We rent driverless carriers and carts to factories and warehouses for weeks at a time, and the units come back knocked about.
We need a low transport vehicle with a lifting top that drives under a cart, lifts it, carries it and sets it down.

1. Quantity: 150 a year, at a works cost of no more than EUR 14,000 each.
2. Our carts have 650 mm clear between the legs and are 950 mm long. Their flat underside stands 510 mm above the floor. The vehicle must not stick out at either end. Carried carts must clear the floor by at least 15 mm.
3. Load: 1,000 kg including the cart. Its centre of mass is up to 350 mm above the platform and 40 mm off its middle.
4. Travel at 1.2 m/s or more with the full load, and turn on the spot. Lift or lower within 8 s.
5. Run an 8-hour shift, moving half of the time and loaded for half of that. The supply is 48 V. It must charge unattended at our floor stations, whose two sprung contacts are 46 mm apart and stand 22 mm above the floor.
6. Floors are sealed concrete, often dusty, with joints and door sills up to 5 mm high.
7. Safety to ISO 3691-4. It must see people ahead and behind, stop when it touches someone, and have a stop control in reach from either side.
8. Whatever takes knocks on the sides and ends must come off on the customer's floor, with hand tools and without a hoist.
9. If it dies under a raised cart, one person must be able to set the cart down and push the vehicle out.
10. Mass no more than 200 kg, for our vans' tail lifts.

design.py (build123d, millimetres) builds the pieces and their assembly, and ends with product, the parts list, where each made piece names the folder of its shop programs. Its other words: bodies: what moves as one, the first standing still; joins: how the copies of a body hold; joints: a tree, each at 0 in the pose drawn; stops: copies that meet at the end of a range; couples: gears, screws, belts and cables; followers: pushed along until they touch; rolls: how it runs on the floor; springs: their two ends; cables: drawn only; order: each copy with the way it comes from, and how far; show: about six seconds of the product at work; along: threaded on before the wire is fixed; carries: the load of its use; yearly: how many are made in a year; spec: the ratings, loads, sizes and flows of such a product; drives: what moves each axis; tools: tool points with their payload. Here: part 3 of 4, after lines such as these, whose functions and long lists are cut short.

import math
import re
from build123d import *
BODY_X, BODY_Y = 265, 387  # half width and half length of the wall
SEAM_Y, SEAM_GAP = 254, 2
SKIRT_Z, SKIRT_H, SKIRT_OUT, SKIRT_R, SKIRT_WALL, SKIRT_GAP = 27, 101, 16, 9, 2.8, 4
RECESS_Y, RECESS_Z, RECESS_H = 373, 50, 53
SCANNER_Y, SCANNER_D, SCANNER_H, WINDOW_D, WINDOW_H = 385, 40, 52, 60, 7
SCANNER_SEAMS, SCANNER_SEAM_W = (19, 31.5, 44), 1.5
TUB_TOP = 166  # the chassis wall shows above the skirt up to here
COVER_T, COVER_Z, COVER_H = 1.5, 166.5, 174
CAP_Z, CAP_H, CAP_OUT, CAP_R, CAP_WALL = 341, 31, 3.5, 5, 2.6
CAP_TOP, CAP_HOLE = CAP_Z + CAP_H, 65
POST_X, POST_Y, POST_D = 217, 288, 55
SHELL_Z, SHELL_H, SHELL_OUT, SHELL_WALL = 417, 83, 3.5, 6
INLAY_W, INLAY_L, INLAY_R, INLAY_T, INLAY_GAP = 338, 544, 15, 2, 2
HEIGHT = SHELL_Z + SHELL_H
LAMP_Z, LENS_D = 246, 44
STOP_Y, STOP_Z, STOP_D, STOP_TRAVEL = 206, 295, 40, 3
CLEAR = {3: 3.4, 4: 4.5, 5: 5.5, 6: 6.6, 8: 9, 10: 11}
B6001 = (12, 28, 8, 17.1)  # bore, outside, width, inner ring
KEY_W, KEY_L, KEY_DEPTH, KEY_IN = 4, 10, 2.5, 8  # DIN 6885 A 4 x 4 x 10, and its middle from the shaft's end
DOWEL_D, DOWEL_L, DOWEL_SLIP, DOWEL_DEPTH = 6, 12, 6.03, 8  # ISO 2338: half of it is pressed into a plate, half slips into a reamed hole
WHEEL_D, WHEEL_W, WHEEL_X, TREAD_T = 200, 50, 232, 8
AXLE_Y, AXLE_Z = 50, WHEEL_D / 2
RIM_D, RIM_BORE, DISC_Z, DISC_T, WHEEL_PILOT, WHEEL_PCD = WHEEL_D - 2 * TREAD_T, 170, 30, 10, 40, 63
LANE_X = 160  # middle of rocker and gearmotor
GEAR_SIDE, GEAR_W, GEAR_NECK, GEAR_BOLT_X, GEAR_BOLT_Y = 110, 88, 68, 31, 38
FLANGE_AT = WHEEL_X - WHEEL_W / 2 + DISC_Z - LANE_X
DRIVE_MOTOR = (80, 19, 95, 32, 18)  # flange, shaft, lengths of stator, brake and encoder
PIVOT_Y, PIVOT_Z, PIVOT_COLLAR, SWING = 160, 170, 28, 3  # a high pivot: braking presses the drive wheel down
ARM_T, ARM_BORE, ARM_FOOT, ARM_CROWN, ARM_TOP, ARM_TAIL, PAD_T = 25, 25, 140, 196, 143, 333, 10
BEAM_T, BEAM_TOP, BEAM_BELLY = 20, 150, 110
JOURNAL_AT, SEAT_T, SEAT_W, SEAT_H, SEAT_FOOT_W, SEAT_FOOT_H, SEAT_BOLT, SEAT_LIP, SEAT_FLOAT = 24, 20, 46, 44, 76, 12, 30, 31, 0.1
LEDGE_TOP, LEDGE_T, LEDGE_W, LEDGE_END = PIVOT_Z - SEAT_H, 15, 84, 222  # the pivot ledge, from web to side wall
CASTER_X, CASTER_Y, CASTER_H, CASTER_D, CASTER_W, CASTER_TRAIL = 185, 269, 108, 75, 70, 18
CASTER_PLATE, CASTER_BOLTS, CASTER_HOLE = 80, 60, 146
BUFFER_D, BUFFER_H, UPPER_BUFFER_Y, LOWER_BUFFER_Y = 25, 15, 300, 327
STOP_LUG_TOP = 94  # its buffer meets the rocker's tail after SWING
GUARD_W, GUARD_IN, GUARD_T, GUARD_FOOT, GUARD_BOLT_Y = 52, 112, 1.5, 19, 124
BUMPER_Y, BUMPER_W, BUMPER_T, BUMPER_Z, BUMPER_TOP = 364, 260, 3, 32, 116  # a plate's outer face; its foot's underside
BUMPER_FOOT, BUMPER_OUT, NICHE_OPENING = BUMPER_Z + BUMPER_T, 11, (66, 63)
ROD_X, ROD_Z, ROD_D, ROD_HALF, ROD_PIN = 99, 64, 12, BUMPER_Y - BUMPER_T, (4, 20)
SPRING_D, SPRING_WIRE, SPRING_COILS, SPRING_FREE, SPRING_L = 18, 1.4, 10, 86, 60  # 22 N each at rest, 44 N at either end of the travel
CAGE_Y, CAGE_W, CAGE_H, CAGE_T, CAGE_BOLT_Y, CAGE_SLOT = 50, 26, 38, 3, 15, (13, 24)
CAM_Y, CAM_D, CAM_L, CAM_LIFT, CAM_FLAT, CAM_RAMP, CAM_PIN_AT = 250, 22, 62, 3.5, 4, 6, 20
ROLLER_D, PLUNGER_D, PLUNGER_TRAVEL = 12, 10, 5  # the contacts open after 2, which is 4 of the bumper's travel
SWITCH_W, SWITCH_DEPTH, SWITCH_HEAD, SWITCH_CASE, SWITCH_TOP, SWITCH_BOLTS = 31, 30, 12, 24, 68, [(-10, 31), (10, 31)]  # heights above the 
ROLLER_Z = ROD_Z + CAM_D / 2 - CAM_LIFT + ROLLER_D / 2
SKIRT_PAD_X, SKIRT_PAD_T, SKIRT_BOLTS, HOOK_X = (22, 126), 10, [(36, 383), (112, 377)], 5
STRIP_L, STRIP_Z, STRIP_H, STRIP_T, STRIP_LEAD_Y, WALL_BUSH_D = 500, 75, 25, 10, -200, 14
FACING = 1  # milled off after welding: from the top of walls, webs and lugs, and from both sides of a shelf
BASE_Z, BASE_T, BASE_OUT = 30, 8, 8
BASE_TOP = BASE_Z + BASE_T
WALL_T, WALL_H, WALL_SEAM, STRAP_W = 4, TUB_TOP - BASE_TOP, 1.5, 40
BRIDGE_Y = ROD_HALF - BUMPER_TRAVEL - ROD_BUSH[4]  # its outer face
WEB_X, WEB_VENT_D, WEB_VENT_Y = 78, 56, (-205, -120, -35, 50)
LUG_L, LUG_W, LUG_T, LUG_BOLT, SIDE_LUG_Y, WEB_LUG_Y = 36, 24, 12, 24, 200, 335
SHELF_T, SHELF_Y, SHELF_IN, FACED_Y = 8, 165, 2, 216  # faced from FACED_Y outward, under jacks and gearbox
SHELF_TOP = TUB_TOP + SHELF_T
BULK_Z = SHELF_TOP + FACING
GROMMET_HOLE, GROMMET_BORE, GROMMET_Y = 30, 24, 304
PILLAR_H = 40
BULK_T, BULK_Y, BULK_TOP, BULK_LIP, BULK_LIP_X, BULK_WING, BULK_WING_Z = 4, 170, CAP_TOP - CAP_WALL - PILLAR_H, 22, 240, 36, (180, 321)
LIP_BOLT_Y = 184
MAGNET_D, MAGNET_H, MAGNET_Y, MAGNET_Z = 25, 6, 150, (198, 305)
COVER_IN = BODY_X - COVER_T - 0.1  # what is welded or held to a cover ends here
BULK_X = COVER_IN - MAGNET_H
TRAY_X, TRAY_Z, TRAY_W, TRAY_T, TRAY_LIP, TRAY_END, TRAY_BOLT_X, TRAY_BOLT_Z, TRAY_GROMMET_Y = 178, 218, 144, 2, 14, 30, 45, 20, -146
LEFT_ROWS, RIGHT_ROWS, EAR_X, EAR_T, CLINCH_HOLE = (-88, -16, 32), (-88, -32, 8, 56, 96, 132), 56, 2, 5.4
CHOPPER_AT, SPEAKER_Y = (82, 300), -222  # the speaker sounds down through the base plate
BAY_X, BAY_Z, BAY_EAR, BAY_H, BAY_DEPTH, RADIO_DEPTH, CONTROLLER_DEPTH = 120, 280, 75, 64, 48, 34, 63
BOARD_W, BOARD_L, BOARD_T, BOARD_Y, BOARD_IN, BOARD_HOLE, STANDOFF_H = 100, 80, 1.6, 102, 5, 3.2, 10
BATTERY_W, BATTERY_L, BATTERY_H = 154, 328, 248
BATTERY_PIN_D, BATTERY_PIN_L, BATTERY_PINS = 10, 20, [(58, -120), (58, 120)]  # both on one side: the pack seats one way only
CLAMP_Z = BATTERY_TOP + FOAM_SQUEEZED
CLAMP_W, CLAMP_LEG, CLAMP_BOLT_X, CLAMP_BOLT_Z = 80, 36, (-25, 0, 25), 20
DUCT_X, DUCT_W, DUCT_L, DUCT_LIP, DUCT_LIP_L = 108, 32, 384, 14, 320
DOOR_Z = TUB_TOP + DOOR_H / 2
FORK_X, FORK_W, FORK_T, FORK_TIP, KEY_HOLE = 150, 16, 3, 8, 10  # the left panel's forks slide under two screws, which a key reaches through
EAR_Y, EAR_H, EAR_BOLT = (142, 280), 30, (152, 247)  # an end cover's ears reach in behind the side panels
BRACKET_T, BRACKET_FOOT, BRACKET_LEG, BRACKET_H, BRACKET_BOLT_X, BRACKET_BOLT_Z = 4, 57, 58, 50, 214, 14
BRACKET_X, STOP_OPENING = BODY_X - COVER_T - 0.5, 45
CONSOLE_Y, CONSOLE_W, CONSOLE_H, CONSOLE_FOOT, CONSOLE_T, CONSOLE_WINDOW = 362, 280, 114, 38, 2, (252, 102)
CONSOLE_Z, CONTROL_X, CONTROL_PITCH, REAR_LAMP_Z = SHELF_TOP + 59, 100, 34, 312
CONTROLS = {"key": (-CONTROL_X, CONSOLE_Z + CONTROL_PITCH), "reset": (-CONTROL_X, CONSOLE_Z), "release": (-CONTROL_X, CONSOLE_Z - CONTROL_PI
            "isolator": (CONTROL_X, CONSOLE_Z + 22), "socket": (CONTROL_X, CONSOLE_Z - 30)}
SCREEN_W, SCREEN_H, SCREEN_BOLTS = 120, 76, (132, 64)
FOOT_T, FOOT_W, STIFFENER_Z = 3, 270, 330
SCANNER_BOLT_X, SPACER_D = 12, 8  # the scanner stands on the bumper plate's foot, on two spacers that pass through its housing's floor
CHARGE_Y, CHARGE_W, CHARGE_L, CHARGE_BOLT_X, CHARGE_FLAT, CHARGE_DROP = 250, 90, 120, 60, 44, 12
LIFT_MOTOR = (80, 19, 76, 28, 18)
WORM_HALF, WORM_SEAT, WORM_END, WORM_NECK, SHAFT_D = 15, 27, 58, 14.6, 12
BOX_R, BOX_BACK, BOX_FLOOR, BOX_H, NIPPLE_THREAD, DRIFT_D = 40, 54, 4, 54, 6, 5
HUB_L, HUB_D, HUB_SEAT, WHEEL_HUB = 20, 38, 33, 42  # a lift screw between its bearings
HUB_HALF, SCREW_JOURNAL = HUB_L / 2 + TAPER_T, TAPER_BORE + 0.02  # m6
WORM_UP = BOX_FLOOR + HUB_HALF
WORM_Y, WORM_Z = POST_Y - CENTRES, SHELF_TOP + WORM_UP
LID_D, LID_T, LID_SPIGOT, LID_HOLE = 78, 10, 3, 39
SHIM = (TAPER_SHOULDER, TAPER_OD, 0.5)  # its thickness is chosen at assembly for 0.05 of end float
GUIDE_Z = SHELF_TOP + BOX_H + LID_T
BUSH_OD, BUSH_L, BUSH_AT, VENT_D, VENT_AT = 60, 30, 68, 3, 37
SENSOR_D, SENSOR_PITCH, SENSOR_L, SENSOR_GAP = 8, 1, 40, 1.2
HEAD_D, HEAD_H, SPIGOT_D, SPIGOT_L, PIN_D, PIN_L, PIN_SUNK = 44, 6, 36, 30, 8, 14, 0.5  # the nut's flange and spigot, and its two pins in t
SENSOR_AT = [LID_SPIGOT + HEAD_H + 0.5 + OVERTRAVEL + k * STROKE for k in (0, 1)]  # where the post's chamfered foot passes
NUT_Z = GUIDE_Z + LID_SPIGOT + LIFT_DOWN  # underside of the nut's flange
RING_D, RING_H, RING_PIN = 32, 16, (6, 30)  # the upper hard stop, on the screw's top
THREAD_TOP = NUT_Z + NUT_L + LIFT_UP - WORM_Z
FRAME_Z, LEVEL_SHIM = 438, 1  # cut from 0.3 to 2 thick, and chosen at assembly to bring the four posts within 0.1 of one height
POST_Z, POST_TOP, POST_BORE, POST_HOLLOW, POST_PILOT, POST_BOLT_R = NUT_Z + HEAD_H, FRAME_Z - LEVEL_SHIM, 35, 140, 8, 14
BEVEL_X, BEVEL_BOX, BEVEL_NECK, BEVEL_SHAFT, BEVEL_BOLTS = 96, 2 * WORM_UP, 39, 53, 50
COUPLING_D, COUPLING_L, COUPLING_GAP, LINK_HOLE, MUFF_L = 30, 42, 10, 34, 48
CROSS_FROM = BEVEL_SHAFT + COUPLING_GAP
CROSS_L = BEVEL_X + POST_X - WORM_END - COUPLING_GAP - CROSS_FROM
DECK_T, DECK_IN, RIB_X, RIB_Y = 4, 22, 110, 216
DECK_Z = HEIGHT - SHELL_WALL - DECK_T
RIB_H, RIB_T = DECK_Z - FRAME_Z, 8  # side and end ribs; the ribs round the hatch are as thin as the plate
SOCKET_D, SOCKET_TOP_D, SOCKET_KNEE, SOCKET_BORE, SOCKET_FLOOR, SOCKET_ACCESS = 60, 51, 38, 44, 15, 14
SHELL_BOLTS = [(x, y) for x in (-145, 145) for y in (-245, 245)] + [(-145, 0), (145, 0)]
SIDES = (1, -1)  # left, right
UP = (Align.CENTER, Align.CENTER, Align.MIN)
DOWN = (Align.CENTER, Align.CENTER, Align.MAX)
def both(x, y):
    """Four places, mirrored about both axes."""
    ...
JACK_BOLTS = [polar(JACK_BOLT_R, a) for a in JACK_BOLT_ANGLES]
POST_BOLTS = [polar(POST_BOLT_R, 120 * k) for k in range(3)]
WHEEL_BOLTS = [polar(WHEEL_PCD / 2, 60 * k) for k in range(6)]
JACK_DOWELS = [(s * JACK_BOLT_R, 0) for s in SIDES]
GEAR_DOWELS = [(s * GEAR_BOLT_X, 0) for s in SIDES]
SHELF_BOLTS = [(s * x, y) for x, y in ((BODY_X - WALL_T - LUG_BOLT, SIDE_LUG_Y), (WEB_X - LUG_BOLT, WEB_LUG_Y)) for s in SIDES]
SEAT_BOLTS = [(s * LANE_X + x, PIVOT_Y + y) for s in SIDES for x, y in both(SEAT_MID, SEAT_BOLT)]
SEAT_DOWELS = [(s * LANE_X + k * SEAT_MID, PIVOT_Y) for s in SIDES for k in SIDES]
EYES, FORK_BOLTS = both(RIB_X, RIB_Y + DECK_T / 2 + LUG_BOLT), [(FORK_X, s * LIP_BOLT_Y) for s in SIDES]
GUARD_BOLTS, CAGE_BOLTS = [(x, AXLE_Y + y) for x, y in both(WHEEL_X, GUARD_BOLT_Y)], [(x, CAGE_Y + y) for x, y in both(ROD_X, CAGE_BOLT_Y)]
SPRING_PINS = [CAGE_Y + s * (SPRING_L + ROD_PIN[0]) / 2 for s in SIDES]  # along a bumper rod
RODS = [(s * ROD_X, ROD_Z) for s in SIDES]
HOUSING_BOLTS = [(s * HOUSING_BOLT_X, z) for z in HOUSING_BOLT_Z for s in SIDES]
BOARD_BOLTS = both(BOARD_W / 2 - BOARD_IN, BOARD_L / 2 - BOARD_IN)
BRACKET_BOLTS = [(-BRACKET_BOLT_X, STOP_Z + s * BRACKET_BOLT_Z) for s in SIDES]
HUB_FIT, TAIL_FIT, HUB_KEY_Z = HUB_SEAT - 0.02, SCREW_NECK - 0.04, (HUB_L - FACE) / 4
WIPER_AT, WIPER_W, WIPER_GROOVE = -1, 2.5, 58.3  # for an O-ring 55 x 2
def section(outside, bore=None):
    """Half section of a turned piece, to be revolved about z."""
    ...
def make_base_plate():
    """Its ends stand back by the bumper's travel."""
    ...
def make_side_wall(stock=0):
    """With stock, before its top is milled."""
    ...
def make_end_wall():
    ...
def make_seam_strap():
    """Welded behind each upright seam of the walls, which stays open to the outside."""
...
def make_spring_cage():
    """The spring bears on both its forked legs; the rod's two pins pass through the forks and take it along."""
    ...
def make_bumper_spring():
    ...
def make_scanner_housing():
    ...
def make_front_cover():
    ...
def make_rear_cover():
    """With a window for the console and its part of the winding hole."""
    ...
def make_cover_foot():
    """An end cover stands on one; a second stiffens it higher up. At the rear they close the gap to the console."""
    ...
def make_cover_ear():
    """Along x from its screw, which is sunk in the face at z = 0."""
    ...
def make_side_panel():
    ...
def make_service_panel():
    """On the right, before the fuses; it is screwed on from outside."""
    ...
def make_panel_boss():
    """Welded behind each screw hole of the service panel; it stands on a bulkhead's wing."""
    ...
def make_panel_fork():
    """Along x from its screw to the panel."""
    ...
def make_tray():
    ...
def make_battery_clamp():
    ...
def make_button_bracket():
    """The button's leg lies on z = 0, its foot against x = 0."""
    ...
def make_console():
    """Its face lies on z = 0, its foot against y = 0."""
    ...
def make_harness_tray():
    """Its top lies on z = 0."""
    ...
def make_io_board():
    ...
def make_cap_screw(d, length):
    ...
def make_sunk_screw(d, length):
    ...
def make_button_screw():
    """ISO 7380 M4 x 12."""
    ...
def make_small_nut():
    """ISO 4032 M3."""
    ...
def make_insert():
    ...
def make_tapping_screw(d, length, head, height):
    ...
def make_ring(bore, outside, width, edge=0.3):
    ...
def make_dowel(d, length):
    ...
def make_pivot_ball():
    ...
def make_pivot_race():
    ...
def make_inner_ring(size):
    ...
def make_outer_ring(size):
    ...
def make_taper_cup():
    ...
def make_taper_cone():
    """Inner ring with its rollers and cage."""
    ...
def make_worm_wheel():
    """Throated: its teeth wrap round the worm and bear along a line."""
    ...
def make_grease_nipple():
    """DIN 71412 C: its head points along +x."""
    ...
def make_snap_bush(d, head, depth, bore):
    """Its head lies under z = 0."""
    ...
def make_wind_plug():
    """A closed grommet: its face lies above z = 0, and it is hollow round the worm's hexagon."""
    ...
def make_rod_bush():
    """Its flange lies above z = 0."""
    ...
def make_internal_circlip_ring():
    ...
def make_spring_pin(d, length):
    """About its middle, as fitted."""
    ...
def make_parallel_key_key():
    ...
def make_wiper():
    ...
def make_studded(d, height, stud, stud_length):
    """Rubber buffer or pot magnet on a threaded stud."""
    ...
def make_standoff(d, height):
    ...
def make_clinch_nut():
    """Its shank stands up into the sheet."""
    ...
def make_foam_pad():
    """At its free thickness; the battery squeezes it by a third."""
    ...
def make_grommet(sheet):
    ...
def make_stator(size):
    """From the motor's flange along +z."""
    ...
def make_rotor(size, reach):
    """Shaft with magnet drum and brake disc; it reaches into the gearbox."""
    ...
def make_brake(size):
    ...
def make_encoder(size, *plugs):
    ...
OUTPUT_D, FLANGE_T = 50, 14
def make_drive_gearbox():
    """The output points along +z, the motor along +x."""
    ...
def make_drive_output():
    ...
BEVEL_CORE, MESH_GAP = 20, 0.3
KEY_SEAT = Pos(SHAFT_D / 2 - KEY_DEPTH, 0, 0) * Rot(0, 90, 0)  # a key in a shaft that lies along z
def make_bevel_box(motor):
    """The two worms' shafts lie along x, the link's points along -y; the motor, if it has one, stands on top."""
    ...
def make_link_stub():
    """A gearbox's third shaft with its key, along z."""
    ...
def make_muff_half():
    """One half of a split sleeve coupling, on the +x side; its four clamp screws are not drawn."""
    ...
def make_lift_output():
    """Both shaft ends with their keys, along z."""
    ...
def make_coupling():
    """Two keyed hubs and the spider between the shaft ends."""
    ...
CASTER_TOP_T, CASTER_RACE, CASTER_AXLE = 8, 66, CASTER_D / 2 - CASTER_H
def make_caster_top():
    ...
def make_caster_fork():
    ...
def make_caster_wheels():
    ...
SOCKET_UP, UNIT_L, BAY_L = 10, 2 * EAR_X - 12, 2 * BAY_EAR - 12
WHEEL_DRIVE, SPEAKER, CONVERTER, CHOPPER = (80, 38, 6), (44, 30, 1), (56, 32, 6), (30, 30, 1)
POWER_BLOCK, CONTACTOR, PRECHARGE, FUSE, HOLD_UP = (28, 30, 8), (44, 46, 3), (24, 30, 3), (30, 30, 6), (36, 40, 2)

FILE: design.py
# Units on the bulkheads: depth, sockets in a row, rows
LIFT_DRIVE, COMPUTER, CONTROLLER, RADIO = (BAY_DEPTH, 8, 1), (BAY_DEPTH, 8, 1), (CONTROLLER_DEPTH, 10, 3), (RADIO_DEPTH, 1, 1)


def sockets(length, count):
    return [(k + 0.5) * length / count - length / 2 for k in range(count)]


def ears(pitch, width):
    with BuildSketch() as flange:
        RectangleRounded(2 * pitch + 12, width, 3)
        with GridLocations(2 * pitch, 0, 2, 1):
            Circle(CLEAR[4] / 2, mode=Mode.SUBTRACT)
    return flange.sketch


def make_tray_unit(size, fins=0):
    """A cased unit with two ears, and its plugs in a row on top."""
    width, height, count = size
    with BuildPart() as unit:
        extrude(ears(EAR_X, width), EAR_T)
        Box(UNIT_L, width, height, align=UP)
        for k in range(fins):
            with Locations(*[(0, s * (width / 2 - 5 - 7 * k), height) for s in SIDES]):
                Box(UNIT_L, 4, height / 3, align=DOWN, mode=Mode.SUBTRACT)
        with Locations(*[(x, 0, height) for x in sockets(UNIT_L, count)]):
            Box(11, 14, SOCKET_UP, align=UP)
    return unit.part


def bay_sockets(size):
    depth, count, rows = size
    return [(x, BAY_H / 2, depth - 7 - 15 * row) for row in range(rows) for x in sockets(BAY_L, count)]


def make_bay_unit(size, fins=0, aerials=()):
    """A cased unit for the bulkhead, with its plugs along +y."""
    depth = size[0]
    with BuildPart() as unit:
        extrude(ears(BAY_EAR, BAY_H), EAR_T)
        Box(BAY_L, BAY_H, depth, align=UP)
        for x in sockets(BAY_L, fins):
            with Locations((x, -2, depth)):
                Box(6, BAY_H, 5, align=DOWN, mode=Mode.SUBTRACT)
        with Locations(*bay_sockets(size)):
            Box(11, SOCKET_UP, 12, align=(Align.CENTER, Align.MIN, Align.CENTER))
        for x in aerials:
            with Locations((x, BAY_H / 2, depth - 7)):
                Cylinder(4, 52, rotation=(-90, 0, 0), align=UP)
    return unit.part


BATTERY_PORT_X, BATTERY_PORT_UP, BATTERY_PORTS = -62, 14, {"plus": 75, "minus": -25, "charge": 112, "service": 25, "bus": -75}
POLE_PITCH = 10  # in the charge socket


def make_battery():
    with BuildPart() as pack:
        Box(BATTERY_W, BATTERY_L, BATTERY_H, align=UP)
        fillet(pack.edges().filter_by(Axis.Z), 8)
        with BuildSketch(Plane.YZ):  # handle
            with Locations((0, BATTERY_H)):
                RectangleRounded(140, 68, 14)
                RectangleRounded(120, 52, 8, mode=Mode.SUBTRACT)
        extrude(amount=10, both=True)
        with Locations(*[(BATTERY_PORT_X, y, BATTERY_H) for y in BATTERY_PORTS.values()]):
            Box(30, 22, BATTERY_PORT_UP + 8, align=(Align.MIN, Align.CENTER, Align.MIN))
        with Locations(*BATTERY_PINS):  # in its underside
            Cylinder(BATTERY_PIN_D / 2 + 0.4, BATTERY_PIN_L - BASE_T + 2, align=UP, mode=Mode.SUBTRACT)
    return pack.part


CHARGE_PAD_X, CHARGE_H, CHARGE_NUT = 23, 18, 5


def make_charge_pad():
    """Contact plate with its terminal stud and nut."""
    face = -BASE_T - CHARGE_DROP
    with BuildPart() as pad:
        with Locations((0, 0, face)):
            Box(28, CHARGE_FLAT - 2, 4, align=UP)
        revolve(section([(6, face + 2), (6, CHARGE_H), (11, CHARGE_H), (11, CHARGE_H + CHARGE_NUT)]), Axis.Z)
    return pad.part


def make_charge_block():
    """Its contacts are the lowest thing in their track; an insulating ramp at each end presses the floor's sprung collector down to them."""
    pad, half = make_charge_pad(), [(CHARGE_FLAT / 2, -BASE_T - CHARGE_DROP), (CHARGE_L / 2, -BASE_T), (CHARGE_L / 2, 0), (CHARGE_FLAT / 2, CHARGE_H)]
    with BuildPart() as block:
        with BuildSketch():
            RectangleRounded(2 * CHARGE_BOLT_X + 16, CHARGE_FLAT, 5)
            with GridLocations(2 * CHARGE_BOLT_X, 0, 2, 1):
                Circle(CLEAR[5] / 2, mode=Mode.SUBTRACT)
        extrude(amount=5)
        with BuildSketch(Plane.YZ):
            Polygon(*half, *[(-y, z) for y, z in half[::-1]], align=None)
        extrude(amount=CHARGE_W / 2, both=True)
        with GridLocations(2 * CHARGE_PAD_X, 0, 2, 1):
            add(pad, mode=Mode.SUBTRACT)
    return block.part


def make_switch_strip():
    """Stuck on a side wall; a push on the skirt's side squeezes it."""
    with BuildPart() as strip:
        Box(STRIP_L, STRIP_H, STRIP_T, align=UP)
        fillet(strip.edges().filter_by(Axis.X).group_by(Axis.Z)[-1], 3)
    return strip.part


def make_bumper_switch():
    """Its back lies on z = 0, its plunger points along -y to the roller at y = 0."""
    with BuildPart() as case:
        with Locations((0, SWITCH_CASE)):
            Box(SWITCH_W, SWITCH_TOP - SWITCH_CASE, SWITCH_DEPTH, align=(Align.CENTER, Align.MIN, Align.MIN))
        with Locations(Location((0, SWITCH_HEAD, ROD_X - WEB_X - WALL_T), (-90, 0, 0))):
            Cylinder(PLUNGER_D, SWITCH_CASE - SWITCH_HEAD, align=UP)
            Cylinder(PLUNGER_D / 2 + 0.1, SWITCH_CASE - SWITCH_HEAD + PLUNGER_TRAVEL, align=UP, mode=Mode.SUBTRACT)
        with Locations(*SWITCH_BOLTS):
            Hole(CLEAR[4] / 2)
    return case.part


def make_switch_plunger():
    with BuildPart() as plunger:
        Cylinder(ROLLER_D / 2, 4)
        Cylinder(PLUNGER_D / 2, SWITCH_CASE, rotation=(-90, 0, 0), align=UP)
    return plunger.part


def make_sensor():
    """Inductive switch with its lock nut, from its face along +z."""
    with BuildPart() as sensor:
        Cylinder(SENSOR_D / 2, SENSOR_L, align=UP)
        with BuildSketch(Plane.XY.offset(LID_D / 2 - POST_D / 2 - SENSOR_GAP)):
            RegularPolygon(13 / 2, 6, major_radius=False)
        extrude(amount=4)
    return sensor.part

# ================================================================ bought: on the outside
WINDOW_AT = (SCANNER_H - WINDOW_H) / 2
PANEL_DEPTH, LENS_THREAD = 40, 16


def make_scanner():
    with BuildPart() as scanner:
        revolve(section([(SCANNER_D, 0, 1), (SCANNER_D, SCANNER_H, 1.5)]), Axis.Z)
        for z in SCANNER_SEAMS:  # between its base, window, head and lid
            revolve(section([(SCANNER_D, z), (SCANNER_D, z + SCANNER_SEAM_W)], [(SCANNER_D - 2, z), (SCANNER_D - 2, z + SCANNER_SEAM_W)]), Axis.Z, mode=Mode.SUBTRACT)
        with Locations((0, 0, 10)):  # the outlet of its leads
            Box(22, SCANNER_D / 2 + 4, 9, align=(Align.CENTER, Align.MIN, Align.CENTER))
        with Locations(*[(s * SCANNER_BOLT_X, 0) for s in SIDES]):
            Cylinder(3 / 2, 8, align=UP, mode=Mode.SUBTRACT)
    return scanner.part


def make_scanner_band():
    with BuildPart() as band:
        revolve(section([(WINDOW_D, 0, 1), (WINDOW_D, WINDOW_H, 1)], [(SCANNER_D, 0), (SCANNER_D, WINDOW_H)]), Axis.Z)
    return band.part


def make_bezel(d, bezel, height, bore=0):
    """Body of a panel part: its bezel on z = 0, its threaded barrel and terminals behind."""
    with BuildPart() as body:
        revolve(section([(d - 2, -PANEL_DEPTH), (d - 2, -16), (d, -16), (d, 0), (bezel, 0), (bezel, height, 0.5)]), Axis.Z)
        if bore:
            with Locations((0, 0, height)):
                Hole(bore / 2, 14)
    return body.part


def make_panel_nut(d):
    with BuildPart() as nut:
        with BuildSketch():
            RegularPolygon(d / 2 + 3.5, 6, major_radius=False)
            Circle(d / 2, mode=Mode.SUBTRACT)
        extrude(amount=-5)
    return nut.part


def make_lens():
    with BuildPart() as lens:
        Cylinder(LENS_D / 2, 7, align=UP)
        fillet(lens.edges().group_by(Axis.Z)[-1], 3)
        Cylinder(LENS_THREAD / 2, 5, align=DOWN)
    return lens.part


def make_stop_head():
    with BuildPart() as head:
        revolve(section([(19.8, -8), (19.8, STOP_TRAVEL), (STOP_D, STOP_TRAVEL), (STOP_D, STOP_TRAVEL + 3)]), Axis.Z)
        fillet(head.edges().group_by(Axis.Z)[-1], 2)
    return head.part


def make_key_barrel():
    with BuildPart() as barrel:
        Cylinder(15.8 / 2, 14, align=DOWN)
        Box(2, 8, 10, align=DOWN, mode=Mode.SUBTRACT)
    return barrel.part


def make_reset_head():
    with BuildPart() as head:
        revolve(section([(15.8, STOP_TRAVEL - 14), (15.8, STOP_TRAVEL, 1)]), Axis.Z)
    return head.part


def make_isolator_knob():
    with BuildPart() as knob:
        revolve(section([(15.8, -14), (15.8, 0.2), (36, 0.2), (36, 4, 1)]), Axis.Z)
        with BuildSketch(Plane.XY.offset(4)):
            SlotOverall(34, 8, rotation=90)
        extrude(amount=10)
    return knob.part


SCREEN_DEPTH, SCREEN_T = 26, 4


def make_screen():
    with BuildPart() as screen:
        with BuildSketch():
            RectangleRounded(SCREEN_BOLTS[0] + 12, SCREEN_H + 12, 4)
            with GridLocations(*SCREEN_BOLTS, 2, 2):
                Circle(CLEAR[3] / 2, mode=Mode.SUBTRACT)
        extrude(amount=SCREEN_T)
        with BuildSketch():
            RectangleRounded(SCREEN_W, SCREEN_H, 2)
        extrude(amount=-SCREEN_DEPTH)
        with Locations((0, 0, SCREEN_T)):
            Box(SCREEN_W - 10, SCREEN_H - 10, 1, align=DOWN, mode=Mode.SUBTRACT)
    return screen.part


# ================================================================ places
def frame(origin, x_dir, z_dir):
    return Plane(origin=origin, x_dir=x_dir, z_dir=z_dir).location


def across(x, y, z, way=1):
    """A piece's z along the vehicle's x, its y upward."""
    return frame((x, y, z), (0, way, 0), (way, 0, 0))


def lengthwise(x, y, z, way=1):
    """A piece's z along the vehicle's y, its y upward."""
    return frame((x, y, z), (-way, 0, 0), (0, way, 0))


def spot(place, x=0, y=0, z=0):
    return (place * Pos(x, y, z)).position


FLIP = Rot(0, 180, 0)
ENDS = [Rot(0, 0, 180), Rot(0, 0, 0)]  # front, rear
PIVOTS = [across(s * LANE_X, PIVOT_Y, PIVOT_Z) for s in SIDES]
JOURNALS = [pivot * turn * Pos(0, 0, JOURNAL_AT) for pivot in PIVOTS for turn in (Pos(), FLIP)]
GEARMOTORS = [frame((s * LANE_X, AXLE_Y, AXLE_Z), (0, -1, 0), (s, 0, 0)) for s in SIDES]
DRIVE_MOTORS = [at * frame((GEAR_NECK, 0, 0), (0, 0, 1), (1, 0, 0)) for at in GEARMOTORS]
WHEELS = [at * Pos(0, 0, FLANGE_AT - DISC_Z) for at in GEARMOTORS]
CASTERS = [Pos(s * CASTER_X, y, CASTER_H) for y in (CASTER_Y, -CASTER_Y) for s in SIDES]
JACKS = [end * Pos(s * POST_X, POST_Y) for end in ENDS for s in SIDES]
SPINDLES = [jack * Rot(0, 0, -90) for jack in JACKS]  # a tooth of the wheel faces the worm
TAPERS = [jack * Pos(0, 0, WORM_Z) * turn * Pos(0, 0, -HUB_HALF) for jack in JACKS for turn in (Pos(), FLIP)]
WORMS = [end * across(s * POST_X, WORM_Y, WORM_Z, -s) * Rot(0, 0, 90 + 90 * s) for end in ENDS for s in SIDES]
WORM_SEATS = [worm * turn * Pos(0, 0, WORM_SEAT) for worm in WORMS for turn in (Pos(), FLIP)]
BEVELS = [end * Pos(s * BEVEL_X, WORM_Y, WORM_Z) for end, s in zip(ENDS, (-1, 1))]  # both on the left
SHAFT_LINES = [at * frame((0, 0, 0), (0, 1, 0), (s, 0, 0)) for at in BEVELS for s in SIDES]  # toward each jack
LINK_LINES = [at * frame((0, 0, 0), (0, 0, 1), (0, -1, 0)) for at in BEVELS]
LONG_LINES = SHAFT_LINES[::3] + LINK_LINES
LIFT_MOTOR_AT = BEVELS[0] * Pos(0, 0, BEVEL_NECK)
SENSORS = [end * across(POST_X - POST_D / 2 - SENSOR_GAP, POST_Y, GUIDE_Z + z, -1) for end in ENDS for z in SENSOR_AT]
BAYS = [end * lengthwise(s * BAY_X, BULK_Y + BULK_T, BAY_Z) for end in ENDS for s in SIDES]  # lift drive, radio, safety controller, computer
TRAYS = [Pos(s * TRAY_X, 0, TRAY_Z) for s in SIDES]
LEFT_ROW, RIGHT_ROW = [[tray * Pos(0, y, TRAY_T) for y in rows] for tray, rows in zip(TRAYS, (LEFT_ROWS, RIGHT_ROWS))]
UNIT_SEATS, CHOPPER_SEAT, SPEAKER_SEAT = LEFT_ROW + RIGHT_ROW, ENDS[0] * Pos(*CHOPPER_AT, SHELF_TOP), Pos(0, SPEAKER_Y, BASE_TOP)
BOARD = TRAYS[0] * Pos(0, BOARD_Y, TRAY_T + STANDOFF_H)
PANELS = [across(s * BODY_X, 0, DOOR_Z, -s) for s in SIDES]
STOPS = [across(s * BRACKET_X, -s * STOP_Y, STOP_Z, s) for s in SIDES]
SCREEN, ON_CONSOLE = lengthwise(0, CONSOLE_Y, CONSOLE_Z), {name: lengthwise(x, CONSOLE_Y, z) for name, (x, z) in CONTROLS.items()}
KEY_SWITCHES = [ON_CONSOLE["key"], ON_CONSOLE["release"]]
LAMPS = [end * lengthwise(0, BODY_Y, z) for end, z in zip(ENDS, (LAMP_Z, REAR_LAMP_Z))]
SCANNERS = [end * Pos(0, -SCANNER_Y, RECESS_Z) for end in ENDS[::-1]]
WALL_BUSHES = [across(s * (BODY_X - WALL_T), STRIP_LEAD_Y, STRIP_Z + STRIP_H / 2, s) for s in SIDES]
BUMPER_SWITCHES = [across(s * (WEB_X + WALL_T), CAM_Y, ROLLER_Z, s) for s in SIDES]
SKIRT_PADS = [half * Pos(0, 0, BUMPER_FOOT) * turn for half in ENDS[::-1] for turn in (Pos(), Pos(0, 0, SKIRT_PAD_T) * Rot(180, 0, 0))]
SKIRT_SCREWS = [half * Pos(x, s * y, BUMPER_Z) * FLIP for half in ENDS[::-1] for s in SIDES for x, y in SKIRT_BOLTS]
PANEL_BOSSES = [across(-BULK_X, s * MAGNET_Y, z, -1) for s in SIDES for z in MAGNET_Z]
LAMP_BEZEL, STOP_BEZEL, SWITCH_BEZEL = 3, 3.5, 4
CHARGER = Pos(0, CHARGE_Y, BASE_TOP)
INNER_COUPLING = BEVEL_SHAFT - (COUPLING_L - COUPLING_GAP) / 2
OUTER_COUPLING = INNER_COUPLING + COUPLING_GAP + CROSS_L
# Plugs on the I/O board
BOARD_PORTS = {"supply": (-30, -31), "computer": (-15, -31), "speaker": (0, -31), "front lamp": (15, -31), "rear lamp": (30, -31), "lowered": (9, 31), "raised": (27, 31)}

if __name__ == "__main__":
    side_wall, end_wall, bridge, strap, web, lug, stop_lug = make_side_wall(), make_end_wall(), make_bridge(), make_seam_strap(), make_web(), make_lug(), make_stop_lug()
    arm, gearbox_plate, caster_plate, pivot_shaft, seat = make_rocker_arm(), make_gearbox_plate(), make_caster_plate(), make_pivot_shaft(), make_bearing_seat()
    centre, tread, guard, shelf, bulkhead, ledge = make_wheel_centre(), make_tread(), make_wheel_guard(), make_shelf(), make_bulkhead(), make_pivot_ledge()
    housing, lid, guide, collar, worm, nut, wheel = make_jack_housing(), make_jack_lid(), make_guide(), make_collar(), make_worm(), make_lift_nut(), make_worm_wheel()
    lift_screw, stop_ring, post, post_shim, cross_shaft = make_lift_screw(), make_stop_ring(), make_post(), make_post_shim(), make_cross_shaft()
    side_rib, end_rib, middle_rib, hatch_rib, socket, eye_lug = make_side_rib(), make_end_rib(), make_middle_rib(), make_hatch_rib(), make_socket(), make_eye_lug()
    foot, ear, panel_boss, panel_fork, scanner_housing = make_cover_foot(), make_cover_ear(), make_panel_boss(), make_panel_fork(), make_scanner_housing()
    skirt, pad, hook, bumper_plate, rod, cam = make_skirt(), make_skirt_pad(), make_skirt_hook(), make_bumper_plate(), make_bumper_rod(), make_bumper_cam()
    cage, spring, rod_bush, bumper_switch, plunger = make_spring_cage(), make_bumper_spring(), make_rod_bush(), make_bumper_switch(), make_switch_plunger()
    post_pin, ring_pin, rod_pin, insert = make_spring_pin(PIN_D, PIN_L), make_spring_pin(*RING_PIN), make_spring_pin(*ROD_PIN), make_insert()
    tray, clamp, duct, bracket = make_tray(), make_battery_clamp(), make_harness_tray(), make_button_bracket()
    pivot_inner, pivot_outer, worm_inner, worm_outer = make_pivot_ball(), make_pivot_race(), make_inner_ring(B6001), make_outer_ring(B6001)
    cup, cone, wiper, bush, nipple = make_taper_cup(), make_taper_cone(), make_wiper(), make_ring(POST_D, BUSH_OD, BUSH_L), make_grease_nipple()
    circlip, key, dowel, battery_pin = make_internal_circlip_ring(), make_parallel_key_key(), make_dowel(DOWEL_D, DOWEL_L), make_dowel(BATTERY_PIN_D, BATTERY_PIN_L)
    buffer, magnet, standoff, pillar = make_studded(BUFFER_D, BUFFER_H, 6, 6), make_studded(MAGNET_D, MAGNET_H, 4, BULK_T), make_standoff(3, STANDOFF_H), make_standoff(4, PILLAR_H)
    grommet, tray_grommet, wall_bush = make_grommet(SHELF_T), make_grommet(TRAY_T), make_snap_bush(WALL_BUSH_D, WALL_BUSH_D + 3, WALL_T, 10)
    drive_case, drive_output, drive_stator, drive_brake, drive_encoder = make_drive_gearbox(), make_drive_output(), make_stator(DRIVE_MOTOR), make_brake(DRIVE_MOTOR), make_encoder(DRIVE_MOTOR, "encoder", "monitor")
    drive_rotor, lift_output, link_stub, muff = make_rotor(DRIVE_MOTOR, GEAR_NECK - OUTPUT_D / 2 - MESH_GAP), make_lift_output(), make_link_stub(), make_muff_half()
    coupling, caster_top, fork, caster_wheels = make_coupling(), make_caster_top(), make_caster_fork(), make_caster_wheels()
    wheel_drive, contactor, sensor, charge_pad = make_tray_unit(WHEEL_DRIVE, 4), make_tray_unit(CONTACTOR), make_sensor(), make_charge_pad()
    scanner, band, strip = make_scanner(), make_scanner_band(), make_switch_strip()
    lamp, lens, small_nut = make_bezel(22, LENS_D + 8, LAMP_BEZEL, LENS_THREAD), make_lens(), make_panel_nut(22)
    stop_body, stop_head, stop_nut, switch, key_barrel = make_bezel(30, STOP_D + 4, STOP_BEZEL, 20), make_stop_head(), make_panel_nut(30), make_bezel(22, 29, SWITCH_BEZEL, 16), make_key_barrel()
    m3x6, m3x10, m3x25, m4x6, m4x8, m4x10, m4x35, m5x8, m5x12, m5x80, m6x20, m8x16, m8x20, m8x25, m8x30, m10x120 = [
        make_cap_screw(*size) for size in ((3, 6), (3, 10), (3, 25), (4, 6), (4, 8), (4, 10), (4, 35), (5, 8), (5, 12), (5, 80), (6, 20), (8, 16), (8, 20), (8, 25), (8, 30), (10, 120))]
    sunk_m4, sunk_m5, button_m4, m3_nut, clinch_nut = make_sunk_screw(4, 8), make_sunk_screw(5, 10), make_button_screw(), make_small_nut(), make_clinch_nut()
    shim, spacer, foam, tapping = make_ring(*SHIM, 0.05), make_ring(3.2, SPACER_D, RECESS_Z - BUMPER_FOOT), make_foam_pad(), make_tapping_screw(2.9, 9.5, 5.5, 2.4)

    assembly = Compound(children=[
        Pos(0, 0, BASE_Z) * make_base_plate(),  # Base plate-1
        *[across(s * (BODY_X - WALL_T / 2) - WALL_T / 2, 0, BASE_TOP) * side_wall for s in SIDES],  # Side wall
        *[end * Pos(0, 0, BASE_TOP) * end_wall for end in ENDS],  # End wall
        *[across(s * (WEB_X + WALL_T / 2) - WALL_T / 2, 0, BASE_TOP) * web for s in SIDES],  # Web
        *[end * lengthwise(0, BRIDGE_Y, 0, -1) * bridge for end in ENDS],  # Bridge
        *[across(x, y, BASE_TOP, 1 if x < 0 else -1) * strap for x, y in both(BODY_X - WALL_T, SEAM_Y)],  # Seam strap
        *[Pos(s * x, k * y, TUB_TOP + FACING - LUG_T) * Rot(0, 0, 90 + 90 * s) * lug for x, y in ((BODY_X - WALL_T, SIDE_LUG_Y), (WEB_X, WEB_LUG_Y)) for k in SIDES for s in SIDES],  # Lug
        *[Pos(s * (LANE_X - LUG_BOLT), LOWER_BUFFER_Y, STOP_LUG_TOP - LUG_T) * Rot(0, 0, 90 - 90 * s) * stop_lug for s in SIDES],  # Stop lug
        *[Pos(0, 0, LEDGE_TOP) * turn * ledge for turn in (Pos(0, 0, -LEDGE_T), FLIP)],  # Pivot ledge
        lengthwise(0, -CASTER_Y - BEAM_T / 2, 0) * make_cross_beam(),  # Cross beam-1
        *[across(s * LANE_X - ARM_T / 2, 0, 0) * arm for s in SIDES],  # Rocker arm
        *[Pos(s * LANE_X, AXLE_Y, AXLE_Z + GEAR_SIDE / 2) * gearbox_plate for s in SIDES],  # Gearbox plate
        *[at * caster_plate for at in CASTERS],  # Caster plate
        *[at * pivot_shaft for at in PIVOTS],  # Pivot shaft
        *[at * pivot_inner for at in JOURNALS],  # Pivot bearing inner
        *[at * pivot_outer for at in JOURNALS],  # Pivot bearing outer
        *[at * seat for at in JOURNALS],  # Bearing seat
        *[Pos(x, y, LEDGE_TOP + SEAT_FOOT_H) * m8x25 for x, y in SEAT_BOLTS],  # Seat screw
        *[Pos(x, y, LEDGE_TOP - DOWEL_L / 2) * dowel for x, y in SEAT_DOWELS],  # Dowel
        *[Pos(s * LANE_X + x, AXLE_Y + y, AXLE_Z + (GEAR_SIDE - DOWEL_L) / 2) * dowel for s in SIDES for x, y in GEAR_DOWELS],  # Dowel
        *[jack * Pos(x, y, SHELF_TOP - DOWEL_L / 2) * dowel for jack in JACKS for x, y in JACK_DOWELS],  # Dowel
        *[at * drive_case for at in GEARMOTORS],  # Drive gearbox
        *[at * drive_output for at in GEARMOTORS],  # Drive output
        *[at * drive_stator for at in DRIVE_MOTORS],  # Drive stator
        *[at * drive_rotor for at in DRIVE_MOTORS],  # Drive rotor
        *[at * drive_brake for at in DRIVE_MOTORS],  # Drive brake
        *[at * drive_encoder for at in DRIVE_MOTORS],  # Drive encoder
        *[Pos(s * LANE_X + x, AXLE_Y + y, AXLE_Z - GEAR_SIDE / 2) * FLIP * m10x120 for s in SIDES for x, y in both(GEAR_BOLT_X, GEAR_BOLT_Y)],  # Gearbox screw
        *[at * centre for at in WHEELS],  # Wheel centre
        *[at * tread for at in WHEELS],  # Tread
        *[at * Pos(x, y, DISC_Z + DISC_T) * m8x20 for at in WHEELS for x, y in WHEEL_BOLTS],  # Wheel screw
        *[at * caster_top for at in CASTERS],  # Caster top
        *[at * fork for at in CASTERS],  # Caster fork
        *[at * across(0, CASTER_TRAIL, CASTER_AXLE) * caster_wheels for at in CASTERS],  # Caster wheels
        *[at * Pos(x, y, -CASTER_TOP_T) * FLIP * m8x16 for at in CASTERS for x, y in both(CASTER_BOLTS / 2, CASTER_BOLTS / 2)],  # Caster screw
        *[Pos(s * LANE_X, UPPER_BUFFER_Y, TUB_TOP) * FLIP * buffer for s in SIDES],  # Buffer
        *[Pos(s * LANE_X, LOWER_BUFFER_Y, STOP_LUG_TOP) * buffer for s in SIDES],  # Buffer
        *[Pos(s * WHEEL_X, AXLE_Y, BASE_Z - GUARD_T) * guard for s in SIDES],  # Wheel guard
        *[Pos(x, y, BASE_Z - GUARD_T) * FLIP * m5x8 for x, y in GUARD_BOLTS],  # Guard screw
        *[end * Pos(0, 0, TUB_TOP) * shelf for end in ENDS],  # Shelf
        *[end * Pos(0, BULK_Y) * bulkhead for end in ENDS],  # Bulkhead
        *[end * Pos(x, y, SHELF_TOP if y > FACED_Y else BULK_Z) * m8x20 for end, bolts in zip(ENDS, (SHELF_BOLTS, SHELF_BOLTS[:2])) for x, y in bolts],  # Shelf screw
        *[end * Pos(0, GROMMET_Y, TUB_TOP) * grommet for end in ENDS],  # Grommet
        *[jack * Pos(0, 0, SHELF_TOP) * housing for jack in JACKS],  # Jack housing
        *[jack * frame((0, -BOX_BACK, WORM_Z), (s, 0, 0), (0, -1, 0)) * nipple for jack, s in zip(JACKS, 2 * SIDES)],  # Grease nipple
        *[at * cup for at in TAPERS],  # Jack bearing cup
        *[at * cone for at in TAPERS],  # Jack bearing cone
        *[at * Pos(0, 0, NUT_Z) * nut for at in SPINDLES],  # Lift nut
        *[at * Pos(0, 0, WORM_Z) * wheel for at in SPINDLES],  # Worm wheel
        *[at * worm for at in WORMS],  # Worm
        *[at * worm_inner for at in WORM_SEATS],  # Worm bearing inner
        *[at * worm_outer for at in WORM_SEATS],  # Worm bearing outer
        *[at * Pos(0, 0, B6001[2] + 0.05) * circlip for at in WORM_SEATS],  # Circlip
        *[jack * Pos(0, 0, WORM_Z + HUB_HALF) * shim for jack in JACKS],  # Shim
        *[jack * Pos(0, 0, SHELF_TOP + BOX_H) * lid for jack in JACKS],  # Jack lid
        *[jack * Pos(0, 0, GUIDE_Z) * guide for jack in JACKS],  # Guide
        *[jack * Pos(0, 0, GUIDE_Z + BUSH_AT) * bush for jack in JACKS],  # Guide bush
        *[jack * Pos(x, y, TUB_TOP) * FLIP * m5x80 for jack in JACKS for x, y in JACK_BOLTS],  # Jack screw
        *[at * Pos(0, 0, WORM_Z) * lift_screw for at in SPINDLES],  # Lift screw
        *[at * Pos(0, 0, POST_Z) * post for at in SPINDLES],  # Post
        *[at * across(s * ((POST_D - PIN_L) / 2 - PIN_SUNK), 0, POST_Z + SPIGOT_L / 2) * post_pin for at in SPINDLES for s in SIDES],  # Post pin
        *[at * Pos(0, 0, POST_TOP) * post_shim for at in SPINDLES],  # Post shim
        *[at * Pos(0, 0, WORM_Z + THREAD_TOP) * stop_ring for at in SPINDLES],  # Stop ring
        *[at * across(0, 0, WORM_Z + THREAD_TOP + RING_H / 2) * ring_pin for at in SPINDLES],  # Ring pin
        *[at * sensor for at in SENSORS],  # Limit sensor
        BEVELS[0] * make_bevel_box(motor=True),  # Lift gearbox-1
        SHAFT_LINES[0] * lift_output,  # Lift output-1
        LINK_LINES[0] * link_stub,  # Link output-1
        LIFT_MOTOR_AT * make_stator(LIFT_MOTOR),  # Lift stator-1
        LIFT_MOTOR_AT * make_rotor(LIFT_MOTOR, BEVEL_NECK - BEVEL_CORE / 2 - MESH_GAP),  # Lift rotor-1
        LIFT_MOTOR_AT * make_brake(LIFT_MOTOR),  # Lift brake-1
        LIFT_MOTOR_AT * make_encoder(LIFT_MOTOR, "encoder"),  # Lift encoder-1
        BEVELS[1] * make_bevel_box(motor=False),  # Transfer gearbox-1
        SHAFT_LINES[2] * lift_output,  # Transfer output-1
        LINK_LINES[1] * link_stub,  # Transfer input-1
        *[at * Pos(x, y, -WORM_UP - SHELF_T) * FLIP * m6x20 for at in BEVELS for x, y in both(BEVEL_BOLTS / 2, BEVEL_BOLTS / 2)],  # Lift motor screw
        *[at * Pos(0, 0, CROSS_FROM) * cross_shaft for at in LONG_LINES],  # Cross shaft
        *[at * Pos(0, 0, INNER_COUPLING) * coupling for at in SHAFT_LINES + LINK_LINES],  # Coupling
        *[at * Pos(0, 0, OUTER_COUPLING) * coupling for at in LONG_LINES[:2]],  # Coupling
        *[LINK_LINES[0] * Pos(0, 0, WORM_Y) * Rot(0, 0, turn) * muff for turn in (0, 180)],  # Sleeve coupling half
        *[at * Pos(0, 0, CROSS_FROM + z) * KEY_SEAT * key for at in LONG_LINES for z in (KEY_IN, CROSS_L - KEY_IN)],  # Key
        *[at * Pos(0, 0, WORM_END - KEY_IN) * KEY_SEAT * key for at in WORMS],  # Key
        *[at * Pos((HUB_SEAT - SHAFT_D) / 2, 0, WORM_Z + HUB_KEY_Z) * KEY_SEAT * key for at in SPINDLES],  # Key
        BAYS[0] * make_bay_unit(LIFT_DRIVE, 8),  # Lift drive-1
        BAYS[1] * make_bay_unit(RADIO, aerials=(-45, 45)),  # Radio-1
        BAYS[2] * make_bay_unit(CONTROLLER),  # Safety controller-1
        BAYS[3] * make_bay_unit(COMPUTER, 12),  # Computer-1
        *[at * Pos(s * BAY_EAR, 0, EAR_T) * m4x6 for at in BAYS for s in SIDES],  # Bay screw
        *[across(BULK_X, -s * MAGNET_Y, z) * magnet for s in SIDES for z in MAGNET_Z],  # Catch magnet
        Pos(0, 0, BASE_TOP) * make_battery(),  # Battery-1
        *[Pos(x, y, BASE_Z) * battery_pin for x, y in BATTERY_PINS],  # Battery pin
        *[end * Pos(0, BULK_Y, CLAMP_Z) * clamp for end in ENDS],  # Battery clamp
        *[end * Pos(0, BULK_Y - CLAMP_LEG, CLAMP_Z) * foam for end in ENDS],  # Foam pad
        *[end * lengthwise(x, BULK_Y - TRAY_T, CLAMP_Z + CLAMP_BOLT_Z, -1) * m4x6 for end in ENDS for x in CLAMP_BOLT_X],  # Clamp screw
        CHARGER * make_charge_block(),  # Charge block-1
        CHARGER * Pos(CHARGE_PAD_X, 0) * charge_pad,  # Plus contact-1
        CHARGER * Pos(-CHARGE_PAD_X, 0) * charge_pad,  # Minus contact-1
        *[CHARGER * Pos(s * CHARGE_BOLT_X, 0, 5) * m5x12 for s in SIDES],  # Charge screw
        *[at * tray for at in TRAYS],  # Tray
        *[at * Pos(0, TRAY_GROMMET_Y) * tray_grommet for at in TRAYS],  # Tray grommet
        *[at * Pos(s * EAR_X, 0, -TRAY_T) * clinch_nut for at in UNIT_SEATS for s in SIDES],  # Clinch nut
        *[end * lengthwise(s * TRAY_X + e * TRAY_BOLT_X, BULK_Y - TRAY_T, TRAY_Z + TRAY_BOLT_Z, -1) * m4x6 for end in ENDS for s in SIDES for e in SIDES],  # Tray screw
        *[row[0] * wheel_drive for row in (LEFT_ROW, RIGHT_ROW)],  # Wheel drive
        LEFT_ROW[1] * make_tray_unit(CONVERTER, 2),  # Converter-1
        LEFT_ROW[2] * make_tray_unit(HOLD_UP),  # Hold-up unit-1
        SPEAKER_SEAT * make_tray_unit(SPEAKER, 2),  # Speaker-1
        RIGHT_ROW[1] * make_tray_unit(POWER_BLOCK),  # Power block-1
        *[at * contactor for at in RIGHT_ROW[2:4]],  # Contactor
        RIGHT_ROW[4] * make_tray_unit(PRECHARGE),  # Precharge unit-1
        RIGHT_ROW[5] * make_tray_unit(FUSE),  # Fuse holder-1
        CHOPPER_SEAT * make_tray_unit(CHOPPER, 1),  # Brake chopper-1
        *[at * Pos(s * EAR_X, 0, EAR_T) * m4x6 for at in (*UNIT_SEATS, CHOPPER_SEAT, SPEAKER_SEAT) for s in SIDES],  # Unit screw
        *[BOARD * Pos(x, y, -STANDOFF_H) * standoff for x, y in BOARD_BOLTS],  # Standoff
        *[BOARD * Pos(x, y, -STANDOFF_H - TRAY_T) * FLIP * m3_nut for x, y in BOARD_BOLTS],  # Standoff nut
        BOARD * make_io_board(),  # IO board-1
        *[BOARD * Pos(x, y, BOARD_T) * m3x6 for x, y in BOARD_BOLTS],  # Board screw
        *[Pos(s * DUCT_X, 0, BULK_TOP + TRAY_T) * duct for s in SIDES],  # Harness tray
        *[Pos(x, y, BULK_TOP + TRAY_T) * m4x6 for x, y in both(DUCT_X, LIP_BOLT_Y)],  # Harness screw

        *[end * lengthwise(x, BRIDGE_Y, z) * rod_bush for end in ENDS for x, z in RODS],  # Rod bush
        *[Pos(x, 0, z) * rod for x, z in RODS],  # Bumper rod
        *[Pos(s * ROD_X, CAGE_Y, BASE_TOP) * cage for s in SIDES],  # Spring cage
        *[Pos(x, y, BASE_TOP + CAGE_T) * m5x12 for x, y in CAGE_BOLTS],  # Cage screw
        *[lengthwise(x, CAGE_Y - SPRING_L / 2, z) * spring for x, z in RODS],  # Bumper spring
        *[lengthwise(x, CAM_Y, z) * cam for x, z in RODS],  # Bumper cam
        *[Pos(x, y, z) * rod_pin for x, z in RODS for y in SPRING_PINS],  # Rod pin
        *[across(x, CAM_Y + CAM_PIN_AT, z) * rod_pin for x, z in RODS],  # Rod pin
        *[at * bumper_switch for at in BUMPER_SWITCHES],  # Bumper switch
        *[across(s * ROD_X, CAM_Y, ROLLER_Z) * plunger for s in SIDES],  # Switch plunger
        *[at * Pos(x, y, SWITCH_DEPTH) * m4x35 for at in BUMPER_SWITCHES for x, y in SWITCH_BOLTS],  # Switch screw
        *[end * bumper_plate for end in ENDS],  # Bumper plate
        *[end * lengthwise(x, BUMPER_Y, z) * m5x12 for end in ENDS for x, z in RODS],  # Rod screw
        *[end * Pos(0, 0, BASE_TOP) * scanner_housing for end in ENDS[::-1]],  # Scanner housing
        *[end * lengthwise(x, ROD_HALF, z, -1) * tapping for end in ENDS for x, z in HOUSING_BOLTS],  # Housing screw
        *[half * Pos(0, 0, SKIRT_Z) * skirt for half in ENDS[::-1]],  # Skirt
        *[at * pad for at in SKIRT_PADS],  # Skirt pad
        *[at * Pos(0, 0, -BUMPER_T) * insert for at in SKIRT_SCREWS],  # Skirt insert
        *[half * across(HOOK_X + SKIRT_PAD_T * (s < 0), 0, 0, s) * hook for half in ENDS[::-1] for s in SIDES],  # Skirt hook
        *[across(s * BODY_X, 0, STRIP_Z + STRIP_H / 2, s) * strip for s in SIDES],  # Switching strip
        *[at * wall_bush for at in WALL_BUSHES],  # Wall bush
        *[at * m4x10 for at in SKIRT_SCREWS],  # Skirt screw
        *[Pos(x, y, BUMPER_FOOT) * spacer for x, y in both(SCANNER_BOLT_X, SCANNER_Y)],  # Scanner spacer
        *[at * scanner for at in SCANNERS],  # Scanner
        *[at * Pos(0, 0, WINDOW_AT) * band for at in SCANNERS],  # Scanner band
        *[Pos(x, y, BUMPER_Z) * FLIP * m3x25 for x, y in both(SCANNER_BOLT_X, SCANNER_Y)],  # Scanner screw
        ENDS[0] * Pos(0, 0, COVER_Z) * make_front_cover(),  # Front cover-1
        ENDS[1] * Pos(0, 0, COVER_Z) * make_rear_cover(),  # Rear cover-1
        *[end * Pos(0, 0, z) * foot for end, upper in zip(ENDS, (STIFFENER_Z, SHELF_TOP + CONSOLE_H - FOOT_T)) for z in (SHELF_TOP, upper)],  # Cover foot
        *[end * frame((s * COVER_IN, *EAR_BOLT), (0, 1, 0), (-s, 0, 0)) * ear for end in ENDS for s in SIDES],  # Cover ear
        *[end * across(s * (COVER_IN - 0.1), *EAR_BOLT, s) * sunk_m5 for end in ENDS for s in SIDES],  # Cover screw
        *[at * lamp for at in LAMPS],  # Lamp
        *[at * Pos(0, 0, LAMP_BEZEL) * lens for at in LAMPS],  # Lamp lens
        *[at * Pos(0, 0, -COVER_T - 0.28) * small_nut for at in LAMPS],  # Lamp nut
        PANELS[0] * make_side_panel(),  # Side panel-1
        PANELS[1] * make_service_panel(),  # Service panel-1
        *[at * panel_boss for at in PANEL_BOSSES],  # Panel boss
        *[at * Pos(0, 0, BODY_X - BULK_X) * button_m4 for at in PANEL_BOSSES],  # Panel screw
        across(-BODY_X, WORM_Y, WORM_Z, -1) * make_wind_plug(),  # Winding plug-1
        *[Pos(x, y, BULK_TOP) * Rot(0, 0, 180 * (x < 0)) * panel_fork for x, y in FORK_BOLTS],  # Panel fork
        *[Pos(x, y, BULK_TOP + FORK_T) * m4x8 for x, y in FORK_BOLTS],  # Fork screw
        *[end * across(-BRACKET_X, BULK_Y + BULK_T, STOP_Z) * bracket for end in ENDS],  # Button bracket
        *[end * lengthwise(x, BULK_Y + BULK_T + BRACKET_T, z) * m4x8 for end in ENDS for x, z in BRACKET_BOLTS],  # Bracket screw
        *[at * stop_body for at in STOPS],  # Stop button
        *[at * Pos(0, 0, STOP_BEZEL) * stop_head for at in STOPS],  # Stop button head
        *[at * Pos(0, 0, -BRACKET_T) * stop_nut for at in STOPS],  # Stop button nut
        lengthwise(0, CONSOLE_Y, SHELF_TOP, -1) * make_console(),  # Console-1
        *[Pos(x, y, SHELF_TOP + CONSOLE_T) * m8x20 for x, y in SHELF_BOLTS[2:]],  # Console screw
        *[at * switch for at in KEY_SWITCHES],  # Key switch
        *[at * Pos(0, 0, SWITCH_BEZEL) * key_barrel for at in KEY_SWITCHES],  # Key switch barrel
        *[at * Pos(0, 0, -CONSOLE_T) * small_nut for at in KEY_SWITCHES],  # Key switch nut
        ON_CONSOLE["reset"] * switch,  # Reset button-1
        ON_CONSOLE["reset"] * Pos(0, 0, SWITCH_BEZEL) * make_reset_head(),  # Reset button head-1
        ON_CONSOLE["reset"] * Pos(0, 0, -CONSOLE_T) * small_nut,  # Reset button nut-1
        ON_CONSOLE["isolator"] * make_bezel(22, 44, SWITCH_BEZEL, 16),  # Isolator-1
        ON_CONSOLE["isolator"] * Pos(0, 0, SWITCH_BEZEL) * make_isolator_knob(),  # Isolator knob-1
        ON_CONSOLE["isolator"] * Pos(0, 0, -CONSOLE_T) * small_nut,  # Isolator nut-1
        ON_CONSOLE["socket"] * switch,  # Service socket-1
        ON_CONSOLE["socket"] * Pos(0, 0, -CONSOLE_T) * small_nut,  # Service socket nut-1
        SCREEN * make_screen(),  # Touchscreen-1
        *[SCREEN * Pos(x, y, SCREEN_T) * m3x10 for x, y in both(SCREEN_BOLTS[0] / 2, SCREEN_BOLTS[1] / 2)],  # Screen screw
        *[SCREEN * Pos(x, y, -CONSOLE_T) * FLIP * m3_nut for x, y in both(SCREEN_BOLTS[0] / 2, SCREEN_BOLTS[1] / 2)],  # Screen nut
        Pos(0, 0, CAP_Z) * make_cap(),  # Cap-1
        *[end * Pos(0, LIP_BOLT_Y, BULK_TOP) * pillar for end in ENDS],  # Cap pillar
        Pos(0, 0, CAP_TOP) * make_cap_lid(),  # Cap lid-1
        *[end * Pos(0, LIP_BOLT_Y, CAP_TOP + TRAY_T) * m4x10 for end in ENDS],  # Lid screw
        *[jack * Pos(0, 0, CAP_TOP) * collar for jack in JACKS],  # Collar
        *[jack * Pos(0, 0, CAP_TOP + WIPER_AT + WIPER_W / 2) * wiper for jack in JACKS],  # Wiper
        Pos(0, 0, DECK_Z) * make_deck_plate(),  # Deck plate-1
        *[across(s * POST_X - RIB_T / 2, 0, FRAME_Z) * side_rib for s in SIDES],  # Side rib
        *[lengthwise(0, s * POST_Y - RIB_T / 2, FRAME_Z) * end_rib for s in SIDES],  # End rib
        *[lengthwise(0, s * RIB_Y - DECK_T / 2, FRAME_Z) * middle_rib for s in SIDES],  # Middle rib
        *[across(s * RIB_X - DECK_T / 2, 0, FRAME_Z) * hatch_rib for s in SIDES],  # Hatch rib
        *[Pos(x, y, DECK_Z - LUG_T) * Rot(0, 0, math.copysign(90, y)) * eye_lug for x, y in both(RIB_X, RIB_Y + DECK_T / 2)],  # Eye lug
        *[at * Pos(0, 0, FRAME_Z) * socket for at in SPINDLES],  # Socket
        *[at * Pos(x, y, FRAME_Z + SOCKET_FLOOR) * m8x30 for at in SPINDLES for x, y in POST_BOLTS],  # Post screw
        Pos(0, 0, SHELL_Z) * make_platform_shell(),  # Platform shell-1
        *[Pos(x, y, HEIGHT - INLAY_T - 0.1) * sunk_m4 for x, y in SHELL_BOLTS],  # Shell screw
        Pos(0, 0, DECK_Z + DECK_T) * make_hatch(),  # Hatch-1
        Pos(0, 0, HEIGHT - INLAY_T) * make_inlay(),  # Inlay-1
    ])


# ================================================================ harness
# 48 V rail: LiFePO4 pack, 40 Ah, 80 A peak -> 63 A fuse -> isolator -> two contactors in series -> power block (10 mm2 single cores).
#   The precharge unit fills the drives' capacitors through 22 ohms before the contactors close; the brake chopper takes what the motors give back while they are open.
#   Power block, 30 A fuse -> each of the three drives (2 x 4 mm2, 20 A rated, 40 A peak) -> its 750 W motor (4 x 2.5 mm2); each drive reads its motor's encoder.
#   Charge contacts, or a hand charger in the service socket -> the pack's charge ports (2 x 4 mm2, 25 A); they are dead until the pack's board sees the charger.
# 24 V rail: isolator -> 10 A fuse -> converter, 10 A, turned on by the key switch -> computer, I/O board, safety controller. The hold-up unit keeps it up for 3 s after a power loss.
#   Computer -> radio, touchscreen, both scanners' data, safety controller, I/O board (RS-485), and one bus cable (CAN, 24 V for logic) through the three drives
#   and on to the pack's board, which reports its charge and heat.
#   The front pair of limit sensors ends the stroke in the lift drive itself, which is set to no more than its motor's rated torque. I/O board -> the rear pair, two lamps, speaker.
# Stop circuit, two channels throughout: both stop buttons, both bumper switches, both side strips, both scanners' field outputs and the reset button -> safety controller.
#   Its own outputs, and nothing else, feed each of the three spring brakes (24 V, 0.5 A), each drive's safe torque off (STO) inputs and the two contactor coils.
#   It reads the contactors' mirror contacts, and each wheel motor's safety encoder by a lead of its own; it checks sin and cos against each other, so a dead signal stops the vehicle.
#   By speed and direction it picks the scanners' fields. It allows 0.3 m/s in reverse, and 0.1 m/s with the narrow docking field: from that a full load stops within 12 of the bumper's travel.
#   Every stop, a power loss too, has the drives brake electrically on a ramp within the limit of 1.4 m/s2; at rest, or as soon as they fail to slow, it cuts STO and the spring brakes close.
#   A stop button, the bumper or a strip then also opens both contactors, and only the reset button closes them again.
#   With STO cut, the second key switch opens the brakes, so that the vehicle can be pushed and the lift wound down; with a dead pack their 24 V comes in at the service socket.
# A red or black lead in a 48 V circuit is one core; every other is a thin-wall vehicle cable with all its cores.
# Each has a locking plug at both ends; the ties that hold it to a harness tray are not drawn
def lead(d, colour, start, moves, end, carrier="chassis"):
    """A cable along straight runs with round bends. A move names the axes that change, each with its new place; without a number, that of the end."""
    corners = [start]
    for move in moves.split():
        goal = dict(re.findall(r"([xyz])([-.\d]*)", move))
        corners.append(Vector(*[float(goal.get(axis, here) or there) if axis in goal else here for axis, here, there in zip("xyz", corners[-1], end)]))
    ways = [(b - a).normalized() for a, b in zip(corners, corners[1:])]
    points = [(corners[0], ways[0])]
    for corner, before, after in zip(corners[1:], ways, ways[1:]):
        back = 3.3 * d * math.tan(math.radians(before.get_angle(after) / 2))
        points += [(corner - before * back, before), (corner + after * back, after)]
    points.append((corners[-1], ways[-1]))
    bodies = [carrier] * 2 + ["chassis"] * len(points)
    return {"d": d, "finish": f"{colour} rubber", "through": [[body, [round(v, 1) for v in at], [round(v, 3) for v in way]] for body, (at, way) in zip(bodies, points)]}


def on_tray(place, size):
    return [spot(place, x, 0, size[1] + SOCKET_UP) for x in sockets(UNIT_L, size[2])]


def in_bay(place, size):
    return [spot(place, x, y + SOCKET_UP, z) for x, y, z in bay_sockets(size)]
